# Propeller motor for crop-spraying drones

**What and why**
- A flat brushless outrunner motor: its outer shell turns one propeller of a heavy multirotor.
- We sell motors by catalogue to small builders of spraying drones. They want a thin motor that lifts a full tank and can be repaired.

**Performance**
- 120 rpm per volt on a 12-cell pack: 44.4 V nominal, 50.4 V full, up to 6,050 rpm unloaded.
- 2 N m lasting, 4 N m peak; 900 W rated.
- A 30 inch propeller pulls 6 kg in hover and 15 kg (150 N) in a gust.

**Size and mass**
- At most 120 mm across and 40 mm high, leads and their exit excluded.
- At most 700 g.

**Must fit**
- Arm: an open frame 75 mm across, with four M4 screws on a 50 mm circle and four on a 66 mm circle, turned by 45°. Leads come out beside it.
- Propeller: 30 mm face, four M4 screws on a 23 mm circle, 8 mm centring spigot.
- The aircraft's 80 A sensorless controller, by three 4 mm bullet plugs.

**Use**
- Spray mist, fertiliser dust and rinsing; -10 to 45 °C.
- Takes a 100 N thumb push anywhere on its fixed frame without bending or rubbing.
- A small workshop can change the bearings.

**Business**
- 3,000 a year.
- Factory cost at most €110.
- We are a motor maker with machine tools, a winding and assembly floor and a test bench. Our suppliers cover casting, moulding, sheet metal, stamping, forging, grinding, printing, plating and catalogue parts.

The designer's answer:

## What the propeller asks

At 120 rpm/V the torque constant is 60/(2π × 120) = 0.080 N m/A, so 2 N m takes 25 A and 4 N m takes 50 A. I allow 27 A and 55 A for warm magnets. At 2 N m, 900 W means 450 rad/s, or 4,300 rpm.

Thrust pulls the rotor away from the arm with up to 150 N. The thumb push turns out to be the harder case for the frame.

Heights below run from the propeller face.

## Flat enough, with the arm screws inside the stator

Torque goes roughly with stator diameter squared times height. I take a stator 100 mm across with a 9.8 mm stack. Its 76 mm bore leaves room for both arm screw circles inside the core, beside the bearings.

| Choice | Taken | Alternative | Why it loses |
|---|---|---|---|
| Stator | 100 x 9.8 | 80 x 15.3, same torque | The 66 mm screw circle then lies over the coils: about 13 below the core + 15.3 + 2 of end turns + 9.5 of drilled hole = 40 mm, which leaves no slack |
| Poles on 36 teeth | 32 | 42 | Field frequency rises by 42/32, eddy loss 1.7 times |
| | | 24 | Winding factor 0.866 against 0.945; each pole's flux needs a thicker steel ring |
| Housing | Open, most parts protected | Sealed at the rim | A lip there runs at 0.054 m × 634 rad/s = 34 m/s, too fast for a common rubber lip, and it would shut out the cooling air |
| Frame | Cut from bar | Die cast | Casting alloy yields near 150 MPa; the frame sees over 300 |

The motor comes out 108 mm across and 34 mm high.

## Turns, teeth and magnets

One turn more or less on a tooth shifts the speed constant by about 5%, so 19 is the nearest whole number. I estimate 121 rpm/V cold; the first wound sample must confirm it.

Three neighbouring teeth form one coil group, wound from a single 0.7 mm wire with the middle tooth reversed. Four groups in parallel make a phase. Between two leads the coils alone have 2 × (0.0175 × 2.05 m / 0.385 mm²) / 4 = 0.047 Ω, so they lose 34 W at 27 A and 141 W at 55 A with the copper at 20 °C, and 1.4 times that at 120 °C.

Tooth width is a compromise. A 3.1 mm tooth with coat and two layers of wire each side is 6.4 mm across, just inside its 6.5 mm coated shoe. A wider tooth would push wire past the shoe. The price is a tooth field of about 1.7 to 1.8 T, close to saturation.

At 6,050 rpm the field turns at 16 × 6,050/60 = 1.6 kHz. Sheet of 0.2 mm has (0.2/0.35)² = a third of the eddy loss of 0.35 mm sheet.

The 32 magnets are 1.5 mm thick, glued inside a steel ring, and clear the stator by 0.45 mm. Rotation presses them outward against the ring: 0.94 g × 0.051 m × 634² = 19 N each. Aluminium teeth on the bell space them.

## Carrying thrust through a short hub

Two 6902 ZZ C3 bearings sit in the base's hub. Thrust runs from the bell through four M3 screws into the shaft, then through the cap into the upper bearing and a 2.1 mm shoulder. Drive torque goes from the ring through the bell straight to the propeller and bypasses the shaft.

A wave washer, pressed from 3.4 to 1.4 mm at 20 N/mm, pushes the lower outer ring with 40 N. That takes up the play in both bearings, and thrust adds to the upper one without unloading the lower. The upper then carries 190 N, under a tenth of its static rating of about 2.2 kN.

Low height costs bearing spread: their centres are 10.7 mm apart, so each 1 N m of tipping moment from the propeller puts 93 N on each bearing.

## A thin frame under a thumb

Eight spokes carry one arm screw each. Outside the arm's mounting face they slope down to a rim over the rotor, thinning to 1.6 mm at 42 mm radius. A 100 N push on a spoke's end gives 100 × 11 / (8 × 1.6²/6) = 320 MPa. On the cable spoke the lead slot leaves 6.7 mm of width, so about 385 MPa, counting no help from the rim. Aluminium 6061 yields near 275 MPa; 7075-T6 yields near 480 MPa and is taken. Midway between spokes I estimate that the rim sinks by 0.4 mm of its 0.8 mm clearance to the ring; its strength there isn't shown. As a 33 mm beam of 2.6 x 1.8 mm it sees 290 MPa with stiff ends but 590 with hinged ones, so it must be worked out together with its spokes, and thickened if it passes 480 or touches the ring.

## Keeping spray out and air moving

The bearings have shields, the core an epoxy coat and the winding a baked varnish. The bell is closed and its ribs act as a fan. Air enters the inner windows, passes under the stator seat, rises through the slots and leaves by the outer windows. This relies on the arm's open frame; a solid plate would shut the inner windows.

## Pieces and processes

| Piece | Material | Process | What it asks of the shape |
|---|---|---|---|
| Base | Aluminium 7075-T6 | Turned, milled from both sides, anodised | Pockets open straight up or down |
| Lamination, 49 | Electrical steel NO20 | Stamped, bonded | One flat outline with its key |
| Bell | Aluminium 6061-T6 | Turned, milled, anodised | Rounded pocket corners |
| Magnet ring | Steel S355 | Turned from tube, zinc-plated | Plain bore |
| Shaft | Stainless 303 | Turned, tapped, ground | Reliefs at the ground shoulders |
| Cap | Stainless 303 | Turned, drilled | Pilot on one face, countersinks on the other |
| Spacer | Stainless 303 | Turned, ground | Two flat end faces |
| Grommet | Rubber CR | Moulded | Parts under its flange |

Cost decides the laminations. We need 147,000 a year; even at €0.50 each, laser cutting would take €24.50 of the €110. A progressive die pays.

Bearings, magnets, washers, shims, screws, wire and plugs are bought.

## Three leads without a joint

Each lead is the four starts of its phase, twisted together in heat-shrink: 4 × 0.385 = 1.5 mm² of copper, with no joint before the plug. The leads leave through a slot 43.5 mm from the axis, outside the arm's frame, in a grommet bedded in sealant. The groups' other ends meet by threes in four soldered star points under the spokes.

## Assembly and service

1. Glue the grommet into the base. Bond, coat, wind, connect and varnish the stator, and test it loose.
2. Slide it onto its seat, leads first, with adhesive and key. Seal the exit and fit the plugs.
3. Press in the upper bearing and turn the base over. Add spacer, seat shim, washer and lower bearing.
4. Press the ring onto the bell, glue in the magnets, screw on the shaft and balance with putty.
5. Lay the shim on the shaft, guide the rotor in against the magnets' pull, then fit the cap with three locked screws.

For service, the motor comes off the arm and the three cap screws free the rotor. The lower bearing slides out. The upper is pressed and bonded, so it needs heat and a press.

## Check against the brief

| Target | Verdict |
|---|---|
| 120 rpm/V, 6,050 rpm | To be tested; 121 rpm/V estimated |
| 2 N m lasting, 900 W | To be tested for heat; speed suffices: (44.4 - 27 × 0.047 × 1.4) × 120 = 5,100 rpm available with hot copper |
| 4 N m peak | To be tested; the teeth are near saturation |
| 150 N thrust | Met for a pull along the axis: cap screws 190/3 = 63 N each on top of tightening, where an A2-70 M2.5 yields near 1.5 kN, bearing as above; tipping in gusts to be tested |
| 120 x 40 mm | Met: 108 x 34 |
| 700 g | Met on estimate: about 595 g summed piece by piece; the specification's 525 g must be raised to match |
| Arm, propeller, plugs | Met: 76 mm face for the 75 mm frame, M4 on 50, 66 and 23 mm, 30 mm propeller face with 8 H7 bore, three 4 mm plugs, 55 A peak of the controller's 80; propeller screws may enter the hub by 9 mm at most, or they meet the shaft's flange |
| 100 N thumb push | To be worked out and tested: 385 MPa against 480 for a push centred on a spoke, but the rim between spokes is only 1.2 mm thick at its edge |
| Spray, dust, rinsing | To be tested: the bearings' shields don't seal against water; if it gets in, contact-sealed 2RS bearings must replace them |
| -10 to 45 °C | Ring fit met: even at -20 °C, 0.07 mm + 0.03 of coats - 0.05 of cold - 0.02 of tolerances leaves 0.03; heat to be tested |
| Bearing change | To be tested: the lower bearing slides out, but heat for the upper one must not loosen the stator's adhesive, or the bearing needs a compound that lets go sooner |
| €110 | Not costed; parts, tooling and labour must be summed before release; the stamping die and catalogue bearings serve it |

The weak spots come from a thin motor and stay open: closely spaced bearings, full teeth, and 27/1.54 = 17.5 A/mm² in the copper, which depends on the propeller's wash. If they fail on the bench, the 6 mm of height still free must go to bearing spread and a taller stack.

design.py (build123d, millimetres) builds the pieces and their assembly, and ends with product, the parts list, where each made piece names the folder of its shop programs. Its other words: bodies: what moves as one, the first standing still; joins: how the copies of a body hold; joints: a tree, each at 0 in the pose drawn; flexible: thin and springy; cables: drawn only; order: each copy with the way it comes from, and how far; show: about six seconds of the product at work; stands: false if it is held, hung or bolted down; mounted: what a wall, door or bench holds; part_of: the larger machine; in_place: wound, tied or threaded where it sits; carries: the load of its use; yearly: how many are made in a year; spec: the ratings, loads, sizes and flows of such a product; drives: what moves each axis; tools: tool points with their payload; tolerances: datums, sizes and fits that matter, by piece. Part 1 of 2:

FILE: design.py
"""Flat brushless outrunner for a crop-spraying drone: stator 100 x 10, 36 slots, 32 poles, 120 KV, 12 cells.

It lies on its propeller face (z = 0), with the mounting face up and the cable spoke along +x.
"""
import functools
import math

from build123d import *


# ---- Whole motor
OUTER_R = 54
HEIGHT = 34
EDGE = 0.3  # broken edges and lead-ins

# ---- Bearings: two 6902 ZZ C3 to ISO 15, 15 x 28 x 7. The upper one locates the rotor and takes the thrust; a wave washer preloads the pair
BEARING_BORE, BEARING_D, BEARING_W = 15, 28, 7
UPPER_SEAT_D = BEARING_D - 0.02  # a press fit
LOWER_SEAT_D = BEARING_D + 0.01  # the outer ring slides under the washer's push
INNER_RING_D = 19.2
SHIELD_D, SHIELD_SINK = 25.4, 0.4
LOWER_BEARING_Z = 13.5
UPPER_BEARING_Z = 24.2
LOWER_BEARING_TOP = LOWER_BEARING_Z + BEARING_W
WAVE_D, WAVE_BORE, WAVE_T, WAVE_H, WAVES = 27.6, 23, 0.3, 1.4, 3  # 3.4 high when free; at 20 N/mm it pushes with 40 N
SEAT_SHIM_T = 0.2  # keeps the washer's crests off the aluminium
SHOULDER_Z = LOWER_BEARING_TOP + WAVE_H + SEAT_SHIM_T
SHOULDER_D = WAVE_BORE  # over the whole washer, and clear of the upper bearing's sunk shield

# ---- Base
FLAT_R = 38  # the mounting face
RIM_TOP, RIM_BOTTOM, RIM_IN_R = 26.5, 25.3, 51.4
SLOPE = (HEIGHT - RIM_TOP) / (OUTER_R - FLAT_R)
VAULT_Z, VAULT_R, VAULT_END_R = 30.4, 42, 51  # the hollow under the sloping spokes, which leaves the rim its full depth
VAULT_FILLET = 1
BASE_BOTTOM = LOWER_BEARING_Z
HUB_R = 18
SEAT_IN_R, SEAT_OUT_R, SEAT_TOP = 36.2, 38.6, 30
SEAT_D = 75.94  # the glue line in the core's bore comes off the seat
SPOKES, SPOKE_W = 8, 8
WIDE_ROOT, WIDE_FLARE = 1.6, 10  # the cable spoke: half width at the axis, degrees a side
HUB_CORNER, RIM_CORNER = 2.6, 3
UNDERCUT = 1.4  # each side of a spoke's web, under its flange; the web is left whole round the tapped holes
FLANGE_UNDERSIDE, WEB_HUB_R, WEB_CORNER = 30.2, 16.5, 3.1
MOUNT_CIRCLES = ((25, 0), (33, 45))  # radius and first angle: 4 x M4 on 50, and 4 x M4 on 66
M4, M4_CORE = 4, 3.3
MOUNT_THREAD, MOUNT_DRILL = 7, 9.5  # depths
EXIT_X, EXIT_L, EXIT_W = 43.5, 12, 7  # the slot for the leads
KEY_X, KEYWAY_R, KEY_R = -38.5, 1.6, 1.5  # a round key clocks the core

# ---- Stator core
STATOR_R, CORE_BORE, YOKE_R = 50, 76, 40.8
TEETH, FIRST_TOOTH = 36, 3
TOOTH_W = 3.1
SHOE_W, SHOE_ROOT_X, SHOE_TIP_X = 6.2, 49.1, 49.4
SLOT_CORNER = 0.2
SHEET, SHEETS = 0.2, 49  # thin, as the field turns at up to 1.6 kHz
STACK = SHEET * SHEETS
CORE_Z = 18.5  # the middle of the stack
CORE_BOTTOM, CORE_TOP = CORE_Z - STACK / 2, CORE_Z + STACK / 2
COAT = 0.15  # the green epoxy between core and wire
COAT_IN_R = SEAT_OUT_R + 0.1  # masked inside this, where the core seats

# ---- Winding: 19 turns a tooth, AaA BbB CcC four times round, four groups in parallel, star
# A group is one unbroken enamelled wire, from its plug round three teeth to its star point
WIRE = 0.7
WIRE_PITCH = 0.78  # over the grade 2 enamel, from turn to turn and from layer to layer
INNER_TURNS = 10  # the second layer has one fewer
COIL_X = YOKE_R + COAT + WIRE / 2  # the turn next to the yoke
COIL_BEND = 0.9
COIL_HALF_W = TOOTH_W / 2 + COAT + WIRE / 2
COIL_HALF_H = STACK / 2 + COIL_BEND
LINK_X = COIL_X - COIL_BEND  # the wire's way over the yoke to the middle tooth
TAIL_X = 39.6  # where a group's finish turns toward its star point, over the yoke
TAIL_Z = CORE_Z + COIL_HALF_H + WIRE_PITCH
COIL_TOP = TAIL_Z + WIRE / 2
GROUP = 3  # coils in series
STAR_ANGLES, STAR_R, STAR_Z = (48, 138, 228, 360), 40, 26.3  # four star points, each under a spoke
SPLICE_D, SPLICE_BORE, SPLICE_L = 2, 1.6, 3  # it takes three wires
STAR_SLEEVE_L = 6.5
STAR_LANES = ((39.9, TAIL_Z + WIRE), (39.2, TAIL_Z + WIRE), (39.7, TAIL_Z))  # radius and height of a star point's three finishes
VARNISH_W, VARNISH_BEAD, STAR_BED = 2.2, 0.8, (1.2, 4)  # under the end turns, in each slot's floor and under each star point
SLEEVING_D = 1.6

# ---- Magnet ring and magnets
RING_IN_R, RING_BOTTOM, RING_H = 52, 9.5, 15
MAGNETS, FIRST_MAGNET = 32, 8  # eight poles to nine teeth; two kinds in turn, north and south inward
MAGNET_W, MAGNET_T, MAGNET_H, MAGNET_Z, MAGNET_CORNER = 7.6, 1.5, 11, 13, 0.3  # their lower ends
GLUE_LINE = 0.05
MAGNET_IN_R = RING_IN_R - GLUE_LINE - MAGNET_T  # an air gap of 0.45
PUTTY_GAPS = (2, 24, 25)  # the magnets that a dab follows
PUTTY_H = 2

# ---- Bell
PROP_FACE_R = 15
BELL_RIM_Z, BELL_CHAMFER = 5, 0.5
BELL_SLOPE = BELL_RIM_Z / (OUTER_R - BELL_CHAMFER - PROP_FACE_R)
BELL_GROOVE_Z, BELL_GROOVE_W, BELL_GROOVE_DEPTH = 7.2, 0.8, 0.3
BELL_FLOOR, FLOOR_LAND_R = 1.2, 19  # its thickness, and the level land round the hub
BELL_HUB_R, BELL_HUB_H = 15, 9
RING_FIT = 0.07  # the spigot's interference on bare metal; the two coats add 0.03, and it lasts down to -20 C
SPIGOT_R, SPIGOT_IN_R = RING_IN_R + RING_FIT / 2, 50.8
COMB_H, COMB_SLOT = 1.5, MAGNET_W + 0.2  # teeth that space the magnets
RIBS, FIRST_RIB, RIB_W = 24, 14.5, 1.2
TALL_RIB, LOW_RIB = 3.4, 0.6
LOW_RIB_ENDS, LOW_RIB_CUT = (17.3, 48.8), 3
POCKET_IN_R, POCKET_OUT_R, POCKET_CORNER = 15.6, 50.5, 1.6
PILOT_D = 12
PROP_CIRCLE_R = 11.5  # 4 x M4 on 23 for the propeller
M3, M3_CLEAR, M3_HEAD_D, M3_HEAD_H = 3, 3.4, 5.5, 3  # ISO 4762
SHAFT_CIRCLE_R, SHAFT_SCREW_L, SHAFT_SCREW_Z, COUNTERBORE_D = 10.5, 8, 4, 6

# ---- Cap and its three ISO 14581 screws
CAP_D, CAP_T, CAP_HOLE = 18.5, 2, 3
CAP_Z = UPPER_BEARING_Z + BEARING_W
CAP_PILOT_D, CAP_PILOT_H = 14.95, 1
CAP_CIRCLE_R, FIRST_CAP_SCREW = 5, 16
M25, M25_CORE, M25_CLEAR, COUNTERSINK_D = 2.5, 2.05, 2.7, 5.5
CAP_SCREW_L, CAP_HEAD_D, LOBE_D, LOBE_DEPTH = 8, 4.7, 2.5, 1

# ---- Shaft, spacer and shim
JOURNAL_D = 14.99
SHAFT_PILOT_D, SHAFT_BOTTOM = PILOT_D - 0.03, 0.5
FLANGE_D, FLANGE_T = 27, 3
COLLAR_D = 17.4
RELIEF_W, RELIEF_DEPTH = 1, 0.2  # for the grinding wheel, at both shoulders
SHAFT_TOP = CAP_Z - CAP_PILOT_H - 0.4  # short of the cap, so that the screws clamp the inner rings
SHAFT_BORE, SHAFT_BORE_TOP = 7.5, 18
PROP_PILOT_D, PROP_PILOT_TOP = 8, 8.5  # 8 H7, for the spigot that centres the propeller
CAP_THREAD, CAP_DRILL = 6, 8
SHIM_D, SHIM_T = 21, 0.2  # DIN 988
SPACER_D, SPACER_BORE = 18, 15.1
COLLAR_TOP = LOWER_BEARING_Z - SHIM_T  # the shim on it sets the gap between ring and rim
SPACER_H = UPPER_BEARING_Z - LOWER_BEARING_TOP
SPACER_RIM_D, SPACER_RIM_H, SPACER_LEAD_IN = 21.8, 1, 0.5  # the rim keeps the spacer in line until the shaft comes, and clears the wave washer

# ---- Cable exit
EXIT_Z = HEIGHT - (EXIT_X - FLAT_R) * SLOPE
EXIT_TILT = math.degrees(math.atan(SLOPE))
LEAD_D, LEAD_BORE = 2.8, 1.8  # a lead is the starts of its phase's four groups, twisted, in a heat-shrink sleeve of their own
BUNDLE_D = 1.7  # the four wires: 1.5 mm2 of copper
LEAD_SINK = 2.5  # how far a lead's sleeve reaches under the spoke's face
LEAD_PITCH = LEAD_D + 0.05
SLEEVE_L, SLEEVE_W, SLEEVE_WALL = 9.6, 4.6, 0.4
MOUTH_L, MOUTH_W, MOUTH_STAGGER = 8.2, 5.8, 2  # toward its mouth the leads bunch up
GROMMET_L, GROMMET_W, GROMMET_T, GROMMET_CORNER = 15, 10.4, 1.4, 4
NECK_ROOT, NECK_TIP, NECK_H = (13, 7.8), (11.7, 6.8), 3.5
GROMMET_FOOT, GROMMET_FOOT_H = (11.7, 6.7), 0.9
BEAD_ROWS = ((1, 0.9, 0, 12, 8), (3.5, 1.5, 0.2, 12, 9), (5.5, 2, 0.7, 12, 9), (7, 1.9, 1.3, 11.6, 8), (8.5, 0.8, 2, 9, 4.4))  # height, shift outward and along, length, width
SEALANT_FROM, SEALANT_TO, SEALANT_R, SEALANT_SINK, SEALANT_ROUND = -18, 15, 49.6, 0.9, 0.8  # a smooth bed, with no holes for the wires that it is poured round
JOINT_SLEEVE_AT = (16, 42.5, 28.2)  # angle, radius, height
JOINT_SLEEVE_L, JOINT_SLEEVE_W, JOINT_SLEEVE_T, SHRINK_WALL = 4, 3.9, 2.3, 0.3
SLEEVE_PATH, MOUTH_WAY = ((48.5, 2.9, 40.9), (50.7, 5.7, 46.6), (54.5, 9.7, 49.7)), (6.3, 6.4, 4.7)
LEAD_PATHS = {  # from the sleeve's mouth to the plug's tail, and the way that the plug points
    "white": (((56.8, 16.5, 50.2), (62.4, 22, 50.4), (68.8, 25.2, 50.1)), (12.5, 7.6, 3.4)),
    "red": (((58.6, 12.8, 51.9), (62.1, 15.5, 54.4), (65.6, 21.8, 57.1)), (10.4, 10.4, 2.7)),
    "black": (((58.9, 9.4, 51.2), (64.1, 10.2, 52.7), (71, 13.2, 56.3)), (13.7, 4.8, 3.6)),
}
PLUG_BARREL_D, PLUG_COLLAR_D, PLUG_PIN_D = 4.4, 5.8, 4  # 4 mm bullet plug
PLUG_BARREL_Z, PLUG_COLLAR_Z, PLUG_PIN_Z, PLUG_L, PLUG_CUP_DEPTH = 8, 18, 24, 33, 5
PLUG_SHRINK, PLUG_GRIP = 0.4, 4  # the sleeve's wall, and its hold on the lead


def polar(angle, r, z=0):
    return Vector(r * math.cos(math.radians(angle)), r * math.sin(math.radians(angle)), z)


def bell_floor(r):
    """The height of the bell's inside at radius r."""
    return BELL_FLOOR + (max(r, FLOOR_LAND_R) - PROP_FACE_R) * BELL_SLOPE


def section(*points):
    """Half the section of a round piece, as (radius, height) corners."""
    with BuildSketch(Plane.XZ, mode=Mode.PRIVATE) as half:
        with BuildLine():
            Polyline(*points, close=True)
        make_face()
    return half.sketch


def windows(inner_r, outer_r, inner_corner, outer_corner, undercut=0):
    """The eight openings between the spokes."""
    root = WIDE_ROOT - undercut / math.cos(math.radians(WIDE_FLARE))
    tip = root + OUTER_R * math.tan(math.radians(WIDE_FLARE))
    with BuildSketch(mode=Mode.PRIVATE) as plan:
        Circle(outer_r)
        Circle(inner_r, mode=Mode.SUBTRACT)
        with PolarLocations(OUTER_R / 2, SPOKES - 1, 360 / SPOKES, 360 - 360 / SPOKES):
            Rectangle(OUTER_R, SPOKE_W - 2 * undercut, mode=Mode.SUBTRACT)
        Polygon((0, -root), (OUTER_R, -tip), (OUTER_R, tip), (0, root), align=None, mode=Mode.SUBTRACT)
        for r, corner in ((inner_r, inner_corner), (outer_r, outer_corner)):
            if corner > 0:
                fillet([v for v in plan.vertices() if abs(math.hypot(v.X, v.Y) - r) < 0.01], corner)
    return plan.sketch


def mount_holes():
    return [polar(first + 90 * k, r, HEIGHT) for r, first in MOUNT_CIRCLES for k in range(4)]


@functools.cache
def make_base():
    seat, upper, lower, shoulder = SEAT_D / 2, UPPER_SEAT_D / 2, LOWER_SEAT_D / 2, SHOULDER_D / 2
    with BuildPart() as base:
        with BuildSketch(Plane.XZ) as half:
            Polygon((upper + EDGE, HEIGHT), (upper, HEIGHT - EDGE), (upper, UPPER_BEARING_Z), (shoulder, UPPER_BEARING_Z),
                    (shoulder, SHOULDER_Z), (lower, SHOULDER_Z), (lower, BASE_BOTTOM + EDGE), (lower + EDGE, BASE_BOTTOM),
                    (seat - EDGE, BASE_BOTTOM), (seat, BASE_BOTTOM + EDGE), (seat, CORE_TOP), (SEAT_OUT_R, CORE_TOP),
                    (SEAT_OUT_R, VAULT_Z), (VAULT_R, VAULT_Z), (VAULT_END_R, RIM_BOTTOM), (OUTER_R, RIM_BOTTOM),
                    (OUTER_R, RIM_TOP), (FLAT_R, HEIGHT), align=None)
            fillet([v for v in half.vertices() if abs(v.Y - VAULT_Z) < 0.01], VAULT_FILLET)
        revolve(axis=Axis.Z)
        # Pockets from the rotor side, which leave the hub, the stator seat and a web under each spoke
        extrude(windows(WEB_HUB_R, SEAT_IN_R, WEB_CORNER, WEB_CORNER, UNDERCUT), FLANGE_UNDERSIDE, dir=(0, 0, 1), mode=Mode.SUBTRACT)
        # Windows from hub to rim, down to the top of the seat; over the coils they go through
        extrude(Pos(Z=SEAT_TOP) * windows(HUB_R, RIM_IN_R, HUB_CORNER, RIM_CORNER), HEIGHT, dir=(0, 0, 1), mode=Mode.SUBTRACT)
        extrude(windows(SEAT_OUT_R + VAULT_FILLET, RIM_IN_R, 0, RIM_CORNER), HEIGHT, dir=(0, 0, 1), mode=Mode.SUBTRACT)
        # Slot for the leads
        with BuildSketch(Plane.XY.offset(RIM_BOTTOM)):
            with Locations((EXIT_X, 0)):
                SlotOverall(EXIT_L, EXIT_W, rotation=90)
        extrude(amount=HEIGHT, mode=Mode.SUBTRACT)
        # Keyway for the core
        with BuildSketch():
            with Locations((KEY_X, 0)):
                Circle(KEYWAY_R)
        extrude(amount=CORE_TOP, mode=Mode.SUBTRACT)
        with Locations(*mount_holes()):
            CounterSinkHole(M4 / 2, M4 / 2 + 0.15, MOUNT_THREAD, 90)
            Hole(M4_CORE / 2, MOUNT_DRILL)
    return base.part


def tooth_angle(tooth):
    return FIRST_TOOTH + tooth * 360 / TEETH


def slot_outline(reach, coat=0):
    """One slot as (x, y, corner radius), from the shoe of a tooth on +x to the shoe of the next, narrowed by a coat; it ends at x = reach."""
    shoe, flank = SHOE_W / 2 + coat, TOOTH_W / 2 + coat
    root_x = math.sqrt((YOKE_R + coat) ** 2 - flank ** 2)
    side = [(reach, shoe, 0), (SHOE_TIP_X - coat, shoe, SLOT_CORNER), (SHOE_ROOT_X - coat, flank, SLOT_CORNER), (root_x, flank, SLOT_CORNER)]
    other = [(Vector(x, -y).rotate(Axis.Z, 360 / TEETH), r) for x, y, r in reversed(side)]
    return side + [(p.X, p.Y, r) for p, r in other]


@functools.cache
def core_plan(inner_r, coat=0):
    """The yoke and its teeth, from inner_r to the air gap."""
    with BuildSketch(mode=Mode.PRIVATE) as slot:
        Polygon(*[(x, y) for x, y, _ in reversed(slot_outline(STATOR_R + 1, coat))], align=None)
        fillet([v for v in slot.vertices() if math.hypot(v.X, v.Y) < STATOR_R], SLOT_CORNER)
    with BuildSketch(mode=Mode.PRIVATE) as plan:
        Circle(STATOR_R)
        Circle(inner_r, mode=Mode.SUBTRACT)
        with PolarLocations(0, TEETH, FIRST_TOOTH):
            add(slot.sketch, mode=Mode.SUBTRACT)
    return plan.sketch


@functools.cache
def make_lamination():
    with BuildPart() as lamination:
        with BuildSketch():
            add(core_plan(CORE_BORE / 2))
            with Locations((KEY_X, 0)):
                Circle(KEY_R)
        extrude(amount=SHEET)
    return lamination.part


def make_core_insulation():
    """Epoxy powder, baked onto the bonded stack: it lines the slots and covers both ends and the stamped edges. The tooth tips are brushed clean."""
    with BuildPart() as insulation:
        extrude(core_plan(COAT_IN_R, COAT), STACK / 2 + COAT, both=True)
        extrude(core_plan(CORE_BORE / 2), STACK / 2, both=True, mode=Mode.SUBTRACT)
    return insulation.part


def coil_corners():
    """The wire's corners and their bend radii, for a group whose first tooth lies on +x."""
    w, h, tight = COIL_HALF_W, COIL_HALF_H, COIL_BEND
    wide, high, easy = w + WIRE_PITCH, h + WIRE_PITCH, tight + WIRE_PITCH
    places = [COIL_X + k * WIRE_PITCH for k in range(INNER_TURNS)]
    steps = list(zip(places, places[1:]))
    # One tooth: out to the shoe in the first layer, back in the second
    turns = []
    for x, next_x in steps:
        turns += [(x, -w, -h, tight), (x, w, -h, tight), (x, w, h, tight), (next_x, -w, h, tight)]
    turns += [(places[-1], -w, -h, tight), (places[-1], w, -h, tight), (places[-1], w, high, tight)]
    for next_x, x in reversed(steps):
        turns += [(x, -wide, high, easy), (x, -wide, -high, easy), (next_x, wide, -high, easy), (next_x, wide, high, easy)]
    turns.pop()
    # The middle tooth is wound the other way round
    teeth = ([(COIL_X, -w, COIL_TOP - CORE_Z, 0), *turns, (COIL_X, wide, h, tight)],
             [(LINK_X, -wide, h, tight), (LINK_X, 0, h, tight), (COIL_X, w, h, tight), *[(x, -y, z, r) for x, y, z, r in turns], (COIL_X, -wide, high, easy)],
             [(COIL_X, -w, high, tight), *turns, (COIL_X, wide, high, tight), (TAIL_X, wide, high, 0)])
    return [(Vector(x, y, z).rotate(Axis.Z, k * 360 / TEETH), radius) for k, corners in enumerate(teeth) for x, y, z, radius in corners]


@functools.cache
def make_coil_group():
    corners = coil_corners()
    here, edges = corners[0][0], []
    for (before, _), (corner, radius), (after, _) in zip(corners, corners[1:], corners[2:]):
        way_in, way_out = (corner - before).normalized(), (after - corner).normalized()
        setback = radius * math.tan(math.radians(way_in.get_angle(way_out)) / 2)
        edges.append(Edge.make_line(here, corner - way_in * setback))
        here = corner + way_out * setback
        edges.append(Edge.make_tangent_arc(corner - way_in * setback, way_in, here))
    edges.append(Edge.make_line(here, corners[-1][0]))
    with BuildPart() as coils:
        with BuildSketch(Plane(corners[0][0], z_dir=(0, 0, -1))):
            Circle(WIRE / 2)
        sweep(path=Wire(edges))
    return coils.part


STAR_PLACES = [Plane(polar(angle, STAR_R, STAR_Z), x_dir=polar(angle, 1), z_dir=polar(angle + 90, 1)).location for angle in STAR_ANGLES]  # along the yoke
STAR_SLEEVE_D = SPLICE_D + 2 * SHRINK_WALL


def make_star_splice():
    with BuildPart() as splice:
        with BuildSketch():
            Circle(SPLICE_D / 2)
            Circle(SPLICE_BORE / 2, mode=Mode.SUBTRACT)
        extrude(amount=SPLICE_L / 2, both=True)
    return splice.part


def make_star_sleeve():
    """Shrunk over the splice and on over the enamel at both ends, where its adhesive seals it."""
    with BuildPart() as sleeve:
        with BuildSketch():
            Circle(STAR_SLEEVE_D / 2)
            Circle(SPLICE_D / 2, mode=Mode.SUBTRACT)
        extrude(amount=STAR_SLEEVE_L / 2, both=True)
    return sleeve.part


def make_varnish():
    """The wound stator is dipped and baked. The varnish fills the room between core and end turns, and beds the star points."""
    # Its film on and between the turns and over the tooth tips is too thin to draw
    coated_r, last_x = YOKE_R + COAT, COIL_X + (INNER_TURNS - 0.5) * WIRE_PITCH
    with BuildPart() as varnish:
        with BuildSketch(Plane.XY.offset(CORE_Z)):
            Circle(YOKE_R)
            with PolarLocations((STAR_R + last_x) / 2, TEETH, FIRST_TOOTH):
                Rectangle(last_x - STAR_R, VARNISH_W)
            with PolarLocations(coated_r, TEETH, tooth_angle(0.5)):
                Rectangle(VARNISH_BEAD, VARNISH_BEAD)
            Circle(COAT_IN_R, mode=Mode.SUBTRACT)
        extrude(amount=COIL_HALF_H - WIRE / 2, both=True)
        with BuildSketch(Plane.XY.offset(CORE_TOP + COAT)):
            with Locations(*[Location(polar(angle, COAT_IN_R + STAR_BED[0] / 2), angle) for angle in STAR_ANGLES]):
                Rectangle(*STAR_BED)
        extrude(amount=COIL_TOP - CORE_TOP - COAT)
        extrude(Pos(Z=CORE_Z) * core_plan(CORE_BORE / 2, COAT), STACK / 2 + COAT, both=True, mode=Mode.SUBTRACT)
        with Locations(*STAR_PLACES):
            Cylinder(STAR_SLEEVE_D / 2, STAR_SLEEVE_L, mode=Mode.SUBTRACT)
    return varnish.part


def rib_pocket(inset=0):
    """The pocket between a rib on +x and the next, drawn in all round by inset."""
    pitch = 360 / RIBS
    with BuildSketch(mode=Mode.PRIVATE) as plan:
        Polygon((0, 0), (OUTER_R, 0), tuple(polar(pitch, OUTER_R))[:2], align=None)
        Circle(POCKET_OUT_R - inset, mode=Mode.INTERSECT)
        Circle(POCKET_IN_R + inset, mode=Mode.SUBTRACT)
        for angle in (0, pitch):
            Rectangle(2 * OUTER_R, RIB_W + 2 * inset, rotation=angle, mode=Mode.SUBTRACT)
        fillet(plan.vertices(), POCKET_CORNER - inset)
    return plan.sketch


def above_floor(height):
    """The section of all that lies more than height over the bell's floor, between hub and spigot."""
    return section(*[(r, bell_floor(r) + height) for r in (BELL_HUB_R, FLOOR_LAND_R, SPIGOT_IN_R)], (SPIGOT_IN_R, HEIGHT), (BELL_HUB_R, HEIGHT))


@functools.cache
def make_bell():
    comb_top, groove_r = MAGNET_Z + COMB_H, OUTER_R - BELL_GROOVE_DEPTH
    groove_low, groove_high = BELL_GROOVE_Z - BELL_GROOVE_W / 2, BELL_GROOVE_Z + BELL_GROOVE_W / 2
    with BuildPart() as pockets:
        with BuildSketch():
            with PolarLocations(0, RIBS, FIRST_RIB):
                add(rib_pocket())
        extrude(amount=MAGNET_Z)
        revolve(Rot(Z=FIRST_RIB) * above_floor(0), Axis.Z, mode=Mode.INTERSECT)
    with BuildPart() as rib_cuts:
        with BuildSketch():
            with PolarLocations(sum(LOW_RIB_ENDS) / 2, RIBS // 2, FIRST_RIB + 360 / RIBS):
                SlotCenterToCenter(LOW_RIB_ENDS[1] - LOW_RIB_ENDS[0], LOW_RIB_CUT)
        extrude(amount=MAGNET_Z)
        revolve(Rot(Z=FIRST_RIB) * above_floor(LOW_RIB), Axis.Z, mode=Mode.INTERSECT)
    with BuildPart() as bell:
        revolve(section((PILOT_D / 2 + EDGE, 0), (PROP_FACE_R, 0), (OUTER_R - BELL_CHAMFER, BELL_RIM_Z), (OUTER_R, BELL_RIM_Z + BELL_CHAMFER),
                        (OUTER_R, groove_low), (groove_r, groove_low), (groove_r, groove_high), (OUTER_R, groove_high),
                        (OUTER_R, RING_BOTTOM - EDGE), (OUTER_R - EDGE, RING_BOTTOM), (SPIGOT_R, RING_BOTTOM),
                        (SPIGOT_R, comb_top - EDGE), (SPIGOT_R - EDGE, comb_top), (SPIGOT_IN_R, comb_top), (SPIGOT_IN_R, RING_BOTTOM),
                        (BELL_HUB_R, RING_BOTTOM), (BELL_HUB_R, BELL_HUB_H), (PILOT_D / 2 + EDGE, BELL_HUB_H), (PILOT_D / 2, BELL_HUB_H - EDGE), (PILOT_D / 2, EDGE)), Axis.Z)
        # The dish, down to the tall ribs; then the pockets between the fan's ribs, of which every second one is cut low
        revolve(above_floor(TALL_RIB), Axis.Z, mode=Mode.SUBTRACT)
        add(pockets.part, mode=Mode.SUBTRACT)
        add(rib_cuts.part, mode=Mode.SUBTRACT)
        # A seat for each magnet, between spacing teeth
        with BuildSketch(Plane.XY.offset(MAGNET_Z)):
            with PolarLocations(RING_IN_R - 1, MAGNETS, FIRST_MAGNET):
                Rectangle(4, COMB_SLOT)
        extrude(amount=COMB_H, mode=Mode.SUBTRACT)
        with Locations(Plane.XY.offset(BELL_HUB_H)):
            with PolarLocations(PROP_CIRCLE_R, 4):
                Hole(M4 / 2, BELL_HUB_H)
        with Locations(Plane((0, 0, 0), z_dir=(0, 0, -1))):
            with PolarLocations(SHAFT_CIRCLE_R, 4, 45):
                CounterBoreHole(M3_CLEAR / 2, COUNTERBORE_D / 2, SHAFT_SCREW_Z, BELL_HUB_H)
    return bell.part


def make_magnet_ring():
    with BuildPart() as ring:
        with BuildSketch():
            Circle(OUTER_R)
            Circle(RING_IN_R, mode=Mode.SUBTRACT)
        extrude(amount=RING_H)
        chamfer(ring.edges().filter_by(GeomType.CIRCLE), EDGE)
    return ring.part


@functools.cache
def make_magnet():
    with BuildPart() as magnet:
        with BuildSketch() as plan:
            Circle(RING_IN_R - GLUE_LINE)
            Circle(MAGNET_IN_R, mode=Mode.SUBTRACT)
            with Locations((0, RING_IN_R)):
                Rectangle(MAGNET_W, 8, mode=Mode.INTERSECT)
            fillet(plan.vertices(), MAGNET_CORNER)
        extrude(amount=MAGNET_H)
    return magnet.part


def make_putty():
    """A dab that fills the gap between two magnets, at their upper ends."""
    with BuildPart() as putty:
        with BuildSketch():
            Circle(RING_IN_R)
            Circle(MAGNET_IN_R + 0.1, mode=Mode.SUBTRACT)
            with Locations((0, RING_IN_R)):
                Rectangle(2 * RING_IN_R * math.sin(math.pi / MAGNETS) - MAGNET_W - 0.3, 8, mode=Mode.INTERSECT)
        extrude(amount=PUTTY_H)
        fillet(putty.faces().sort_by(Axis.Z)[-1].edges(), 0.5)
    return putty.part


def cap_screws(z):
    return [polar(FIRST_CAP_SCREW + 120 * k, CAP_CIRCLE_R, z) for k in range(3)]


def shaft_screws(z):
    return [polar(45 + 90 * k, SHAFT_CIRCLE_R, z) for k in range(4)]


def make_shaft():
    pilot, journal, flange, collar = SHAFT_PILOT_D / 2, JOURNAL_D / 2, FLANGE_D / 2, COLLAR_D / 2
    flange_top = BELL_HUB_H + FLANGE_T
    cone_top = SHAFT_BORE_TOP + (SHAFT_BORE - CAP_HOLE) / 2 / math.tan(math.radians(70))
    with BuildPart() as shaft:
        revolve(section((SHAFT_BORE / 2, PROP_PILOT_TOP), (PROP_PILOT_D / 2, PROP_PILOT_TOP), (PROP_PILOT_D / 2, SHAFT_BOTTOM + EDGE),
                        (PROP_PILOT_D / 2 + EDGE, SHAFT_BOTTOM), (pilot - EDGE, SHAFT_BOTTOM), (pilot, SHAFT_BOTTOM + EDGE),
                        (pilot, BELL_HUB_H - RELIEF_W), (pilot - RELIEF_DEPTH, BELL_HUB_H - RELIEF_W), (pilot - RELIEF_DEPTH, BELL_HUB_H),
                        (flange, BELL_HUB_H), (flange, flange_top), (collar, flange_top), (collar, COLLAR_TOP),
                        (journal - RELIEF_DEPTH, COLLAR_TOP), (journal - RELIEF_DEPTH, COLLAR_TOP + RELIEF_W), (journal, COLLAR_TOP + RELIEF_W),
                        (journal, SHAFT_TOP - EDGE), (journal - EDGE, SHAFT_TOP), (CAP_HOLE / 2, SHAFT_TOP),
                        (CAP_HOLE / 2, cone_top), (SHAFT_BORE / 2, SHAFT_BORE_TOP)), Axis.Z)
        with Locations(*shaft_screws(flange_top)):
            Hole(M3 / 2, FLANGE_T)
        with Locations(*cap_screws(SHAFT_TOP)):
            Hole(M25 / 2, CAP_THREAD)
            Hole(M25_CORE / 2, CAP_DRILL)
    return shaft.part


def make_cap():
    pilot, rim = CAP_PILOT_D / 2, CAP_D / 2
    with BuildPart() as cap:
        revolve(section((CAP_HOLE / 2, -CAP_PILOT_H), (pilot - EDGE, -CAP_PILOT_H), (pilot, EDGE - CAP_PILOT_H), (pilot, 0), (rim, 0),
                        (rim, CAP_T - EDGE), (rim - EDGE, CAP_T), (CAP_HOLE / 2, CAP_T)), Axis.Z)
        with Locations(*cap_screws(CAP_T)):
            CounterSinkHole(M25_CLEAR / 2, COUNTERSINK_D / 2, CAP_T + CAP_PILOT_H, 90)
    return cap.part


def make_spacer():
    with BuildPart() as spacer:
        with BuildSketch():
            Circle(SPACER_D / 2)
            Circle(SPACER_BORE / 2, mode=Mode.SUBTRACT)
        extrude(amount=SPACER_H)
        with BuildSketch(Plane.XY.offset(SPACER_H / 2)):
            Circle(SPACER_RIM_D / 2)
            Circle(SPACER_D / 2, mode=Mode.SUBTRACT)
        extrude(amount=SPACER_RIM_H / 2, both=True)
        chamfer(spacer.edges().filter_by(GeomType.CIRCLE).group_by(SortBy.RADIUS)[0].sort_by(Axis.Z)[0], SPACER_LEAD_IN)
    return spacer.part


def make_shim():
    with BuildPart() as shim:
        with BuildSketch():
            Circle(SHIM_D / 2)
            Circle(SPACER_BORE / 2, mode=Mode.SUBTRACT)
        extrude(amount=SHIM_T)
    return shim.part


def make_seat_shim():
    with BuildPart() as shim:
        with BuildSketch():
            Circle(WAVE_D / 2)
            Circle(WAVE_BORE / 2, mode=Mode.SUBTRACT)
        extrude(amount=SEAT_SHIM_T)
    return shim.part


def make_wave_washer():
    """At its working height."""
    rise = (WAVE_H - WAVE_T) / 2
    edges = [Edge.make_spline([polar(a, d / 2, rise + rise * math.cos(math.radians(WAVES * a))) for a in range(0, 360, 10)], periodic=True) for d in (WAVE_BORE, WAVE_D)]
    with BuildPart() as washer:
        extrude(Face.make_surface_from_curves(*edges), amount=WAVE_T, dir=(0, 0, 1))
    return washer.part


def make_inner_ring():
    with BuildPart() as ring:
        with BuildSketch():
            Circle(INNER_RING_D / 2)
            Circle(BEARING_BORE / 2, mode=Mode.SUBTRACT)
        extrude(amount=BEARING_W)
        chamfer(ring.edges().filter_by(GeomType.CIRCLE).group_by(SortBy.RADIUS)[0], EDGE)
    return ring.part


def make_outer_ring():
    """The outer ring with its balls and two shields."""
    with BuildPart() as ring:
        with BuildSketch():
            Circle(BEARING_D / 2)
            Circle(INNER_RING_D / 2 + 0.1, mode=Mode.SUBTRACT)
        extrude(amount=BEARING_W)
        chamfer(ring.edges().filter_by(GeomType.CIRCLE).group_by(SortBy.RADIUS)[-1], EDGE)
        with Locations((0, 0, 0), (0, 0, BEARING_W)):
            Cylinder(SHIELD_D / 2, 2 * SHIELD_SINK, mode=Mode.SUBTRACT)
            Torus(SHIELD_D / 2 - 0.9, SHIELD_SINK + 0.2, mode=Mode.SUBTRACT)
    return ring.part


def make_cap_screw():
    cone_top = (CAP_HEAD_D - COUNTERSINK_D) / 2
    cone_bottom = (M25 - COUNTERSINK_D) / 2
    with BuildPart() as screw:
        revolve(section((0, -CAP_SCREW_L), (M25 / 2 - EDGE, -CAP_SCREW_L), (M25 / 2, EDGE - CAP_SCREW_L), (M25 / 2, cone_bottom),
                        (CAP_HEAD_D / 2, cone_top), (CAP_HEAD_D / 2, 0), (0, 0)), Axis.Z)
        with BuildSketch():
            Circle(LOBE_D / 2)
            with PolarLocations(LOBE_D * 0.54, 6, 30):
                Circle(LOBE_D * 0.18, mode=Mode.SUBTRACT)
        extrude(amount=-LOBE_DEPTH, mode=Mode.SUBTRACT)
    return screw.part


def make_shaft_screw():
    with BuildPart() as screw:
        revolve(section((0, -SHAFT_SCREW_L), (M3 / 2 - EDGE, -SHAFT_SCREW_L), (M3 / 2, EDGE - SHAFT_SCREW_L), (M3 / 2, 0), (M3_HEAD_D / 2, 0),
                        (M3_HEAD_D / 2, M3_HEAD_H - EDGE), (M3_HEAD_D / 2 - EDGE, M3_HEAD_H), (0, M3_HEAD_H)), Axis.Z)
        with BuildSketch(Plane.XY.offset(M3_HEAD_H)):
            RegularPolygon(1.25, 6, major_radius=False)
        extrude(amount=-1.6, mode=Mode.SUBTRACT)
    return screw.part


EXIT_PLACE = Location((EXIT_X, 0, EXIT_Z), (0, EXIT_TILT, 0))  # square to the sloping spoke


@functools.cache
def make_grommet():
    with BuildPart() as grommet:
        with BuildSketch():
            RectangleRounded(GROMMET_W, GROMMET_L, GROMMET_CORNER)
        extrude(amount=GROMMET_T)
        fillet(grommet.faces().sort_by(Axis.Z)[-1].edges(), 0.8)
        for z, size in ((GROMMET_T, NECK_ROOT), (NECK_H, NECK_TIP)):
            with BuildSketch(Plane.XY.offset(z)):
                SlotOverall(*size, rotation=90)
        loft()
        with BuildSketch():
            SlotOverall(*GROMMET_FOOT, rotation=90)
        extrude(amount=-GROMMET_FOOT_H)
        with BuildSketch():
            SlotOverall(SLEEVE_L, SLEEVE_W, rotation=90)
        extrude(amount=NECK_H, both=True, mode=Mode.SUBTRACT)
    return grommet.part


def sleeve_planes():
    """Sections along the lead sleeve, from the grommet to its mouth; x lies across the leads. With each, how far they have bunched up (0 to 1)."""
    exit_plane = Plane(EXIT_PLACE)
    neck = exit_plane.origin + exit_plane.z_dir * NECK_H
    path = Edge.make_spline([neck, *SLEEVE_PATH], tangents=[exit_plane.z_dir, Vector(MOUTH_WAY)])
    planes = [Plane(exit_plane.origin, x_dir=(0, 1, 0), z_dir=exit_plane.z_dir)]
    for k in range(6):
        along, across = path % (k / 5), planes[-1].x_dir
        planes.append(Plane(path @ (k / 5), x_dir=across - along * across.dot(along), z_dir=along))
    return list(zip(planes, (0, 0, 0.2, 0.55, 0.85, 1, 1)))


def sleeve_body(wall=0):
    """All that lies inside the lead sleeve's skin, or so far under it."""
    planes = sleeve_planes()
    with BuildPart(mode=Mode.PRIVATE) as body:
        for stretch in (planes[:2], planes[1:]):
            for plane, bunched in stretch:
                with BuildSketch(plane):
                    SlotOverall(SLEEVE_L + (MOUTH_L - SLEEVE_L) * bunched - 2 * wall, SLEEVE_W + (MOUTH_W - SLEEVE_W) * bunched - 2 * wall)
            loft()
    return body.part


def make_lead_sleeve():
    with BuildPart() as sleeve:
        add(sleeve_body())
        add(sleeve_body(SLEEVE_WALL), mode=Mode.SUBTRACT)
    return sleeve.part


def make_sealant_bead():
    """The bead that blends the grommet into the lead sleeve, thickest on the side toward the rim."""
    with BuildPart() as bead:
        for z, x, y, length, width in BEAD_ROWS:
            with BuildSketch(Plane(EXIT_PLACE).offset(z)):
                with Locations((x, y)):
                    SlotOverall(length, width, rotation=90)
        loft()
        add(EXIT_PLACE * make_grommet(), mode=Mode.SUBTRACT)
        add(sleeve_body(), mode=Mode.SUBTRACT)
    return bead.part


LEAD_SIDES = {"white": 1, "red": 0, "black": -1}
LEAD_FINISHES = {"white": "#f2f0ea plastic", "red": "#d8404e plastic", "black": "#1c2028 plastic"}
LEAD_ROOTS = {colour: EXIT_PLACE * Pos(0, side * LEAD_PITCH, -LEAD_SINK) for colour, side in LEAD_SIDES.items()}
JOINT_SLEEVE_PLACE = Pos(polar(*JOINT_SLEEVE_AT)) * Rot(Z=JOINT_SLEEVE_AT[0])
PLUG_PLACES = {colour: Plane(path[-1], z_dir=way).location for colour, (path, way) in LEAD_PATHS.items()}


def along(place, z):
    return (place * Pos(Z=z)).position


def lead_path(colour):
    """A lead's centre line, from under the cable spoke to its plug's barrel."""
    side, root, plug = LEAD_SIDES[colour], LEAD_ROOTS[colour], PLUG_PLACES[colour]
    points = []
    for plane, bunched in sleeve_planes()[1:]:
        stagger = MOUTH_STAGGER * bunched
        points.append(plane.from_local_coords((side * math.sqrt(LEAD_PITCH ** 2 - stagger ** 2), -stagger / 2 if side else stagger / 2, 0)))
    free = Edge.make_spline([*points, *LEAD_PATHS[colour][0]], tangents=[Plane(root).z_dir, Plane(plug).z_dir])
    return Wire([Edge.make_line(root.position, free @ 0), free, Edge.make_line(free @ 1, along(plug, PLUG_BARREL_Z))])


def make_phase_sleeve(colour):
    with BuildPart() as sleeve:
        with BuildSketch(LEAD_ROOTS[colour]):
            Circle(LEAD_D / 2)
            Circle(LEAD_BORE / 2, mode=Mode.SUBTRACT)
        sweep(path=lead_path(colour))
    return sleeve.part


def make_joint_sleeve():
    with BuildPart() as sleeve:
        with BuildSketch(Plane.XZ):
            SlotOverall(JOINT_SLEEVE_W, JOINT_SLEEVE_T)
            SlotOverall(JOINT_SLEEVE_W - 2 * SHRINK_WALL, JOINT_SLEEVE_T - 2 * SHRINK_WALL, mode=Mode.SUBTRACT)
        extrude(amount=JOINT_SLEEVE_L / 2, both=True)
    return sleeve.part


def make_sealant():
    """The bed of sealant round the wires and the roots of the three leads, which wells up on both sides of the cable spoke."""
    top = [(r, HEIGHT - SEALANT_SINK - (r - FLAT_R) * SLOPE) for r in (SEALANT_R, SEAT_OUT_R + 2.6)]
    with BuildPart() as sealant:
        revolve(Rot(Z=SEALANT_FROM) * section((SEAT_OUT_R, COIL_TOP), (SEALANT_R, COIL_TOP), *top, (SEAT_OUT_R, SEAT_TOP)), Axis.Z, SEALANT_TO - SEALANT_FROM)
        fillet([e for e in sealant.edges() if e.center().Z > COIL_TOP + 0.1 and math.hypot(e.center().X, e.center().Y) > SEAT_OUT_R + 0.1], SEALANT_ROUND)
        add(make_base(), mode=Mode.SUBTRACT)
        with BuildSketch(Plane(EXIT_PLACE).offset(-GROMMET_FOOT_H)):
            SlotOverall(EXIT_L + 1, EXIT_W + 2, rotation=90)
        extrude(amount=NECK_H, mode=Mode.SUBTRACT)
        with Locations(*LEAD_ROOTS.values()):
            Cylinder(LEAD_D / 2, LEAD_SINK, align=(Align.CENTER, Align.CENTER, Align.MIN), mode=Mode.SUBTRACT)
        with BuildSketch(Plane(JOINT_SLEEVE_PLACE * Plane.XZ.location)):
            SlotOverall(JOINT_SLEEVE_W, JOINT_SLEEVE_T)
        extrude(amount=JOINT_SLEEVE_L / 2, both=True, mode=Mode.SUBTRACT)
        with Locations(STAR_PLACES[-1]):
            Cylinder(STAR_SLEEVE_D / 2, STAR_SLEEVE_L, mode=Mode.SUBTRACT)
    return sealant.part


def make_plug():
    pin, collar, barrel = PLUG_PIN_D / 2, PLUG_COLLAR_D / 2, PLUG_BARREL_D / 2
    cup_floor = PLUG_BARREL_Z + PLUG_CUP_DEPTH
    with BuildPart() as plug:
        revolve(section((0, cup_floor), (LEAD_D / 2 + 0.1, cup_floor), (LEAD_D / 2 + 0.1, PLUG_BARREL_Z), (barrel, PLUG_BARREL_Z),
                        (barrel, PLUG_COLLAR_Z - 1.5), (collar, PLUG_COLLAR_Z), (collar, PLUG_PIN_Z), (pin, PLUG_PIN_Z),
                        (pin, PLUG_L - 1), (pin - 0.8, PLUG_L), (0, PLUG_L)), Axis.Z)
    return plug.part


def make_plug_sleeve():
    """Shrunk over the plug and down onto its lead, where the wall thickens; it keeps bending off the solder."""
    lead, barrel, collar = LEAD_D / 2, PLUG_BARREL_D / 2, PLUG_COLLAR_D / 2
    over_plug = [(barrel, PLUG_BARREL_Z - 1), (barrel, PLUG_COLLAR_Z - 1.5), (collar, PLUG_COLLAR_Z), (collar, PLUG_PIN_Z)]
    with BuildPart() as sleeve:
        revolve(section((lead + 2 * PLUG_SHRINK, 0), (lead, 0), (lead, PLUG_GRIP), *over_plug, *[(r + PLUG_SHRINK, z) for r, z in reversed(over_plug)]), Axis.Z)
    return sleeve.part


def coil_start(tooth, lift=0):
    return Vector(COIL_X, -COIL_HALF_W, COIL_TOP + lift).rotate(Axis.Z, tooth_angle(tooth))


def coil_finish(tooth):
    return Vector(TAIL_X, COIL_HALF_W + WIRE_PITCH, TAIL_Z).rotate(Axis.Z, tooth_angle(tooth))


def cable(d, finish, points):
    points = [Vector(p) for p in points]
    ways = [(points[min(k + 1, len(points) - 1)] - points[max(k - 1, 0)]).normalized() for k in range(len(points))]
    return {"d": d, "finish": finish, "through": [["stator", [round(v, 2) for v in p], [round(v, 3) for v in way]] for p, way in zip(points, ways)]}


# The start of each group, by its first tooth: its sleeved way from under its lead, as (angle, radius, height). The ways under the spokes and in the sealant
PHASES = ("red", "white", "black")  # from group to group, beginning at tooth 1
SLEEVED_STARTS = {
    1: ((3, 43.7, 26.4), (6, 43, 26.2)),
    4: ((7, 41.4, 27.6), (12, 39.9, 27.2), (20, 39.9, 27.2), (32, 40.3, 27.5)),
    7: ((-1, 43.9, 26.7), (1, 45.1, 26.2), (8, 46, 26.4), (16, 46.1, 26.2), (24, 44.4, 26.5), (50, 43, 26.5), (62, 42, 26.5)),
    10: ((2, 41.1, 28.8), (7, 40.8, 29.3), (13, 41.7, 28.2), (19, 41.7, 28.2), (45, 41.7, 29.1), (75, 41, 28.3), (90, 41, 27.6)),
    13: ((8, 43.8, 26.9), (13, 44.3, 26.4), (17, 45, 27.5), (22, 45.4, 28.3), (45, 44.7, 27), (68, 44.2, 27.3), (92, 44.9, 27), (110, 44.2, 26.7), (122, 42.5, 27.1)),
    16: ((-3, 44.7, 27.1), (-1, 46.2, 26.6), (5, 47.7, 26.2), (20, 47.6, 26.2), (45, 46.5, 26.4), (58, 47, 26.6), (72, 46, 26.9), (92, 46.6, 26.4),
         (104, 46, 27.5), (120, 43.6, 28.5), (138, 42, 28), (152, 40.9, 27.3)),
    19: ((1, 43.9, 27.6), (4, 44.7, 27.9), (9, 43.4, 28.6), (13, 43.4, 28.2), (19, 43.3, 28.2), (45, 43.3, 28.1), (75, 42.6, 28.1), (90, 42.8, 27.2), (98, 42.9, 26.5)),
    22: ((1, 44.7, 29), (-3, 45.7, 28.4), (-6, 45.6, 27.4), (-12, 46.2, 26.7), (-20, 46.4, 26.5), (-45, 46.4, 26.4), (-70, 46.6, 26.4),
         (-92, 45.3, 26.5), (-110, 43.9, 26.6), (-127, 43.2, 26.7), (-136, 43, 26.7), (-144, 43.1, 26.3)),
    25: ((-7, 44.1, 28.2), (-11, 44.6, 28), (-18, 44.7, 27.5), (-45, 44.8, 27.3), (-70, 44.8, 27), (-92, 43.4, 26.9), (-102, 41.8, 26.9)),
    28: ((-2, 40.9, 28.8), (-7, 40.4, 29), (-13, 42.1, 28.2), (-22, 43, 28.3), (-45, 43.1, 28), (-62, 43.2, 27.5), (-72, 42.3, 27)),
    31: ((2, 42.1, 26.3), (-5, 42.2, 26.2), (-12, 41, 26.7), (-20, 41.3, 27.7), (-30, 41, 27.2), (-42, 42, 26.7)),
    34: ((-7, 42.5, 27.9), (-14, 43.6, 26.4)),
}
# The two starts across from the cable spoke leave their sleeves early, and go on in their enamel
BARE_STARTS = {19: ((106, 42.9, 26.1), (125, 42.9, 26), (145, 42.6, 26.1), (165, 42.4, 26.1), (183, 41.9, 26.1)), 22: ((-145.5, 42.2, 26.1), (-143, 41.5, 26.1))}
# The finish of tooth 27 runs among the starts, so it has a sleeve too
SLEEVED_FINISH = {27: ((-82, 39.6, 26.7), (-73, 40.3, 28), (-65, 41.4, 28), (-45, 41.2, 28.6), (-20, 39.8, 28.5), (-10, 39.5, 27.3))}
YELLOW = "#f0e82a plastic"


def way(rows):
    return [polar(*row) for row in rows]


def start_cables():
    """Each group's own wire, from its first turn into its phase's sleeve."""
    cables = []
    for tooth, rows in SLEEVED_STARTS.items():
        root, sleeved = LEAD_ROOTS[PHASES[tooth // GROUP % len(PHASES)]], way(rows)
        cables.append(cable(WIRE, "copper", [root.position, along(root, -WIRE), sleeved[0]]))
        if tooth in BARE_STARTS:
            cables += [cable(SLEEVING_D, YELLOW, sleeved), cable(WIRE, "copper", [sleeved[-1], *way(BARE_STARTS[tooth]), coil_start(tooth)])]
        else:
            cables.append(cable(SLEEVING_D, YELLOW, [*sleeved, coil_start(tooth, SLEEVING_D / 2 - 0.1)]))
    return cables


def finish_cables():
    """Each group's own wire, from its last turn along the yoke into its star splice. It meets only the finishes of the same star point."""
    cables = []
    for tooth in range(0, TEETH, GROUP):
        star, lane = divmod(tooth // GROUP, len(PHASES))
        angle, tail = STAR_ANGLES[star], round(tooth_angle(tooth + 0.5))
        side = 1 if tail < angle else -1
        spliced = [Plane(STAR_PLACES[star]).from_local_coords(polar(-30 - 120 * lane, WIRE / math.sqrt(3), side * z / 2)) for z in (-STAR_SLEEVE_L, SPLICE_L)]
        if tooth in SLEEVED_FINISH:
            sleeved = way(SLEEVED_FINISH[tooth])
            cables += [cable(WIRE, "copper", [coil_finish(tooth), sleeved[0]]), cable(SLEEVING_D, YELLOW, sleeved), cable(WIRE, "copper", [sleeved[-1], *spliced])]
        else:
            laid = [polar(a, *STAR_LANES[lane]) for a in range(tail + 5 * side, angle - 8 * side, 8 * side)]
            cables.append(cable(WIRE, "copper", [coil_finish(tooth), *laid, *spliced]))
    return cables


def lead_cables():
    """The four starts of a phase, twisted together, through their sleeve into the plug's cup, where they are stripped and soldered."""
    paths = {colour: lead_path(colour) for colour in LEAD_SIDES}
    return [cable(BUNDLE_D, "copper", [*[path @ (k / 20) for k in range(21)], along(PLUG_PLACES[colour], PLUG_BARREL_Z + PLUG_CUP_DEPTH)]) for colour, path in paths.items()]


def copies(name, count):
    return [f"{name}-{k + 1}" for k in range(count)]

if __name__ == "__main__":
    lamination, coil_group, magnet, splice, star_sleeve = make_lamination(), make_coil_group(), make_magnet(), make_star_splice(), make_star_sleeve()
    inner_ring, outer_ring, cap_screw, shaft_screw = make_inner_ring(), make_outer_ring(), make_cap_screw(), make_shaft_screw()
    putty, plug, plug_sleeve = make_putty(), make_plug(), make_plug_sleeve()
    pole = 360 / MAGNETS
    assembly = Compound(children=[
        Location() * make_base(),  # Base-1
        *[Pos(Z=CORE_BOTTOM + k * SHEET) * lamination for k in range(SHEETS)],  # Stator lamination
        Pos(Z=CORE_Z) * make_core_insulation(),  # Core insulation-1
        *[Pos(Z=CORE_Z) * Rot(Z=tooth_angle(k)) * coil_group for k in range(1, TEETH, GROUP)],  # Coil group
        *[place * splice for place in STAR_PLACES],  # Star splice
        *[place * star_sleeve for place in STAR_PLACES],  # Star sleeve
        Location() * make_varnish(),  # Winding varnish-1
        Location() * make_phase_sleeve("white"),  # White phase sleeve-1
        Location() * make_phase_sleeve("red"),  # Red phase sleeve-1
        Location() * make_phase_sleeve("black"),  # Black phase sleeve-1
        JOINT_SLEEVE_PLACE * make_joint_sleeve(),  # Joint sleeve-1
        Location() * make_sealant(),  # Sealant-1
        EXIT_PLACE * make_grommet(),  # Grommet-1
        Location() * make_lead_sleeve(),  # Lead sleeve-1
        Location() * make_sealant_bead(),  # Sealant bead-1
        *[place * plug for place in PLUG_PLACES.values()],  # Bullet plug
        *[place * plug_sleeve for place in PLUG_PLACES.values()],  # Plug sleeve
        *[Pos(Z=z) * outer_ring for z in (LOWER_BEARING_Z, UPPER_BEARING_Z)],  # Bearing outer ring
        *[Pos(Z=z) * inner_ring for z in (LOWER_BEARING_Z, UPPER_BEARING_Z)],  # Bearing inner ring
        Pos(Z=LOWER_BEARING_TOP) * make_wave_washer(),  # Wave spring washer-1
        Pos(Z=SHOULDER_Z - SEAT_SHIM_T) * make_seat_shim(),  # Seat shim-1
        Pos(Z=LOWER_BEARING_TOP) * make_spacer(),  # Spacer-1
        Pos(Z=COLLAR_TOP) * make_shim(),  # Shim-1
        Location() * make_bell(),  # Rotor bell-1
        Pos(Z=RING_BOTTOM) * make_magnet_ring(),  # Magnet ring-1
        *[Pos(Z=MAGNET_Z) * Rot(Z=FIRST_MAGNET + k * pole - 90) * magnet for k in range(0, MAGNETS, 2)],  # North magnet
        *[Pos(Z=MAGNET_Z) * Rot(Z=FIRST_MAGNET + k * pole - 90) * magnet for k in range(1, MAGNETS, 2)],  # South magnet
        *[Pos(Z=MAGNET_Z + MAGNET_H - PUTTY_H) * Rot(Z=FIRST_MAGNET + (k + 0.5) * pole - 90) * putty for k in PUTTY_GAPS],  # Balancing putty
        Location() * make_shaft(),  # Shaft-1
        *[Location(at, (180, 0, 0)) * shaft_screw for at in shaft_screws(SHAFT_SCREW_Z)],  # Shaft screw, thread lock
        Pos(Z=CAP_Z) * make_cap(),  # Cap-1
        *[Pos(at) * cap_screw for at in cap_screws(CAP_Z + CAP_T)],  # Cap screw, thread lock
    ])

UP, DOWN = [0, 0, 1], [0, 0, -1]
BEARING = "deep-groove ball bearing 6902 ZZ C3, 15 x 28 x 7, two steel shields, water-resistant grease"
LAMINATIONS, COILS = copies("Stator lamination", SHEETS), copies("Coil group", TEETH // GROUP)
NORTH_MAGNETS, SOUTH_MAGNETS = copies("North magnet", MAGNETS // 2), copies("South magnet", MAGNETS // 2)
STAR_SPLICES, STAR_SLEEVES = copies("Star splice", len(STAR_ANGLES)), copies("Star sleeve", len(STAR_ANGLES))
PHASE_SLEEVES = [f"{colour.title()} phase sleeve-1" for colour in LEAD_SIDES]
SHAFT_SCREWS, CAP_SCREWS = copies("Shaft screw, thread lock", 4), copies("Cap screw, thread lock", 3)

product = {
    "name": "Flat brushless outrunner drone motor 10010, 120 KV, 12S",
    "yearly": 3000,
    "part_of": "crop-spraying multirotor drone",
    "stands": False,
    "mounted": ["Base-1"],
    "pieces": {
        "Base": {"folder": "base", "material": "aluminium 7075-T6", "finish": "aluminium"},
        # The strip comes with an insulating bonding varnish on both faces
        "Stator lamination": {"folder": "lamination", "material": "electrical steel NO20", "finish": "steel"},
        "Grommet": {"folder": "grommet", "material": "rubber CR", "finish": "black rubber"},
        "Rotor bell": {"folder": "bell", "material": "aluminium 6061-T6", "finish": "aluminium"},
        "Magnet ring": {"folder": "magnet_ring", "material": "structural steel S355", "finish": "zinc steel"},
        "Shaft": {"folder": "shaft", "material": "stainless steel 303", "finish": "stainless steel",
                  "threads": [*[{"male": False, "d": M3, "pitch": 0.5, "from": list(a), "to": list(b)} for a, b in zip(shaft_screws(BELL_HUB_H), shaft_screws(BELL_HUB_H + FLANGE_T))],
                              *[{"male": False, "d": M25, "pitch": 0.45, "from": list(a), "to": list(b)} for a, b in zip(cap_screws(SHAFT_TOP), cap_screws(SHAFT_TOP - CAP_THREAD))]]},
        "Cap": {"folder": "cap", "material": "stainless steel 303", "finish": "stainless steel"},
        "Spacer": {"folder": "spacer", "material": "stainless steel 303", "finish": "stainless steel"},
        **{f"{pole.title()} magnet": {"bought": f"arc magnet NdFeB N35SH, nickel-plated, 7.6 x 11 x 1.5, magnetised radially, {pole} on the hollow face, marked {pole[0].upper()}",
                                      "material": "NdFeB", "finish": "nickel", "grams": 0.94} for pole in ("north", "south")},
        "Bearing outer ring": {"bought": BEARING, "finish": "stainless steel", "grams": 11},
        "Bearing inner ring": {"bought": BEARING, "finish": "stainless steel", "grams": 5},
        "Shim": {"bought": "shim ring DIN 988 15 x 21 x 0.2, stainless", "material": "stainless steel 304", "finish": "stainless steel", "grams": 0.26},
        "Wave spring washer": {"bought": "wave spring washer for bearing 6001, 27.6 x 23 x 0.3, 40 N", "material": "spring steel", "finish": "bright steel", "grams": 0.43, "flexible": True},
        "Seat shim": {"bought": "bearing shim ring 23 x 27.6 x 0.2, stainless", "material": "stainless steel 304", "finish": "stainless steel", "grams": 0.29},
        "Shaft screw, thread lock": {"bought": "ISO4762 M3x8", "material": "stainless steel 304", "finish": "stainless steel"},  # A2-70
        "Cap screw, thread lock": {"bought": "six-lobe countersunk screw ISO 14581 M2.5 x 8, stainless A2-70", "material": "stainless steel 304", "finish": "stainless steel", "grams": 0.37,
                                   "threads": [{"male": True, "d": M25, "pitch": 0.45, "from": [0, 0, (M25 - COUNTERSINK_D) / 2], "to": [0, 0, -CAP_SCREW_L]}]},
        "Balancing putty": {"bought": "balancing putty, filled epoxy resin", "material": "epoxy resin", "finish": "#a5523c plastic", "grams": 0.02},
        # The wire comes off the reel, and the maker's flyer winds it onto the coated core in assembly: 19 turns, 19 the other way, 19.
        # It is stripped only inside its star sleeve and its plug. Its ends past the first and last turn stand under "cables"
        "Coil group": {"bought": "enamelled copper winding wire 0.7, IEC 60317-13 grade 2, 2.05 m off the reel", "material": "copper", "finish": "copper", "grams": 7, "flexible": True},
        "Core insulation": {"bought": "insulating epoxy resin powder for motor cores, green, class H", "material": "epoxy resin", "finish": "#3f9468 plastic", "grams": 2.8},
        "Winding varnish": {"bought": "impregnating varnish, epoxy resin, class H", "material": "epoxy resin", "finish": "clear", "grams": 2},
        "Star splice": {"bought": "solder splice terminal 2 x 3, tinned copper", "material": "copper", "finish": "tin", "grams": 0.03},
        "Sealant": {"bought": "potting sealant, polyurethane resin, black", "material": "polyurethane resin", "finish": "black rubber", "grams": 1.2},
        "Sealant bead": {"bought": "potting sealant, polyurethane resin, black", "material": "polyurethane resin", "finish": "black rubber", "grams": 0.2},
        "Bullet plug": {"bought": "bullet plug 4 mm, gold-plated brass, 70 A", "material": "brass", "finish": "gold", "grams": 3.3},
        **{f"{colour.title()} phase sleeve": {"bought": f"heat-shrink tube 3 mm, 600 V, {colour}", "material": "rubber", "finish": finish, "grams": 0.25} for colour, finish in LEAD_FINISHES.items()},
        "Star sleeve": {"bought": "heat-shrink tube 3 mm, adhesive-lined, 600 V, black", "material": "rubber", "finish": "black rubber", "grams": 0.02},
        "Joint sleeve": {"bought": "heat-shrink tube 4 mm, red", "material": "rubber", "finish": "#d0404c plastic", "grams": 0.02},
        "Lead sleeve": {"bought": "heat-shrink tube 10 mm, adhesive-lined, black", "material": "rubber", "finish": "black rubber", "grams": 0.3},
        "Plug sleeve": {"bought": "heat-shrink tube 7 mm, black", "material": "rubber", "finish": "black rubber", "grams": 0.2},
    },
    "bodies": {
        "stator": ["Base-1"],
        "rotor": ["Rotor bell-1", "Magnet ring-1", *NORTH_MAGNETS, *SOUTH_MAGNETS, *copies("Balancing putty", 3), "Shaft-1", *SHAFT_SCREWS,
                  *copies("Bearing inner ring", 2), "Spacer-1", "Shim-1", "Cap-1", *CAP_SCREWS],
    },
    "joins": [
        *[[a, b, "glue"] for a, b in zip(LAMINATIONS, LAMINATIONS[1:])],  # bonding varnish
        *[[sheet, "Base-1", "glue"] for sheet in LAMINATIONS[1:]],  # retaining compound, backed by the key; the lowest sheet lies over the lead-in
        *[["Core insulation-1", sheet, "glue"] for sheet in (LAMINATIONS[0], LAMINATIONS[-1])],  # baked on
        *[[coils, "Core insulation-1", "tie"] for coils in COILS],
        *[[name, "Winding varnish-1", "glue"] for name in ("Core insulation-1", *COILS, *STAR_SLEEVES)],
        *[[sleeve, splice_copy, "glue"] for sleeve, splice_copy in zip(STAR_SLEEVES, STAR_SPLICES)],
        *[[name, "Sealant-1", "glue"] for name in ("Base-1", "Grommet-1", "Joint sleeve-1", *PHASE_SLEEVES)],
        ["Grommet-1", "Base-1", "glue"],
        *[["Lead sleeve-1", name, "glue"] for name in ("Grommet-1", "Sealant bead-1")],
        ["Sealant bead-1", "Grommet-1", "glue"],
        *[[sleeve, lead, "crimp"] for sleeve, lead in zip(copies("Plug sleeve", 3), PHASE_SLEEVES)],  # shrunk on by heat
        *[[sleeve, plug_copy, "crimp"] for sleeve, plug_copy in zip(copies("Plug sleeve", 3), copies("Bullet plug", 3))],  # shrunk on by heat
        ["Bearing outer ring-2", "Base-1", "press"],  # with retaining compound as well
        ["Magnet ring-1", "Rotor bell-1", "press"],  # with retaining compound as well
        *[[name, "Magnet ring-1", "glue"] for name in (*NORTH_MAGNETS, *SOUTH_MAGNETS, *copies("Balancing putty", 3))],
    ],
    "joints": [{"name": "rotor", "type": "hinge", "on": "stator", "moves": "rotor", "at": [0, 0, CORE_Z], "axis": UP}],
    # 120 KV is 0.080 N m an ampere. With warm magnets: 2 N m at 27 A in the propeller's wash, 4 N m at 55 A; 5,330 rpm unloaded at 44.4 V.
    "drives": [{"joint": "rotor", "by": [LAMINATIONS[SHEETS // 2], "Magnet ring-1"], "rated": 2, "peak": 4, "speed": 32000, "brake": False}],
    # One rail: 12 cells, 44.4 V (50.4 V full), 55 A at peak, from the aircraft's sensorless 80 A controller.
    # It reaches the motor by three plugs (white, red, black). Each takes the starts of four groups of three coils, 14 A a wire at peak, with no joint on the way;
    # the groups' finishes meet by threes in the star splices. There is no brake, encoder or sensor; the controller limits and stops.
    "cables": [*lead_cables(), *start_cables(), *finish_cables()],
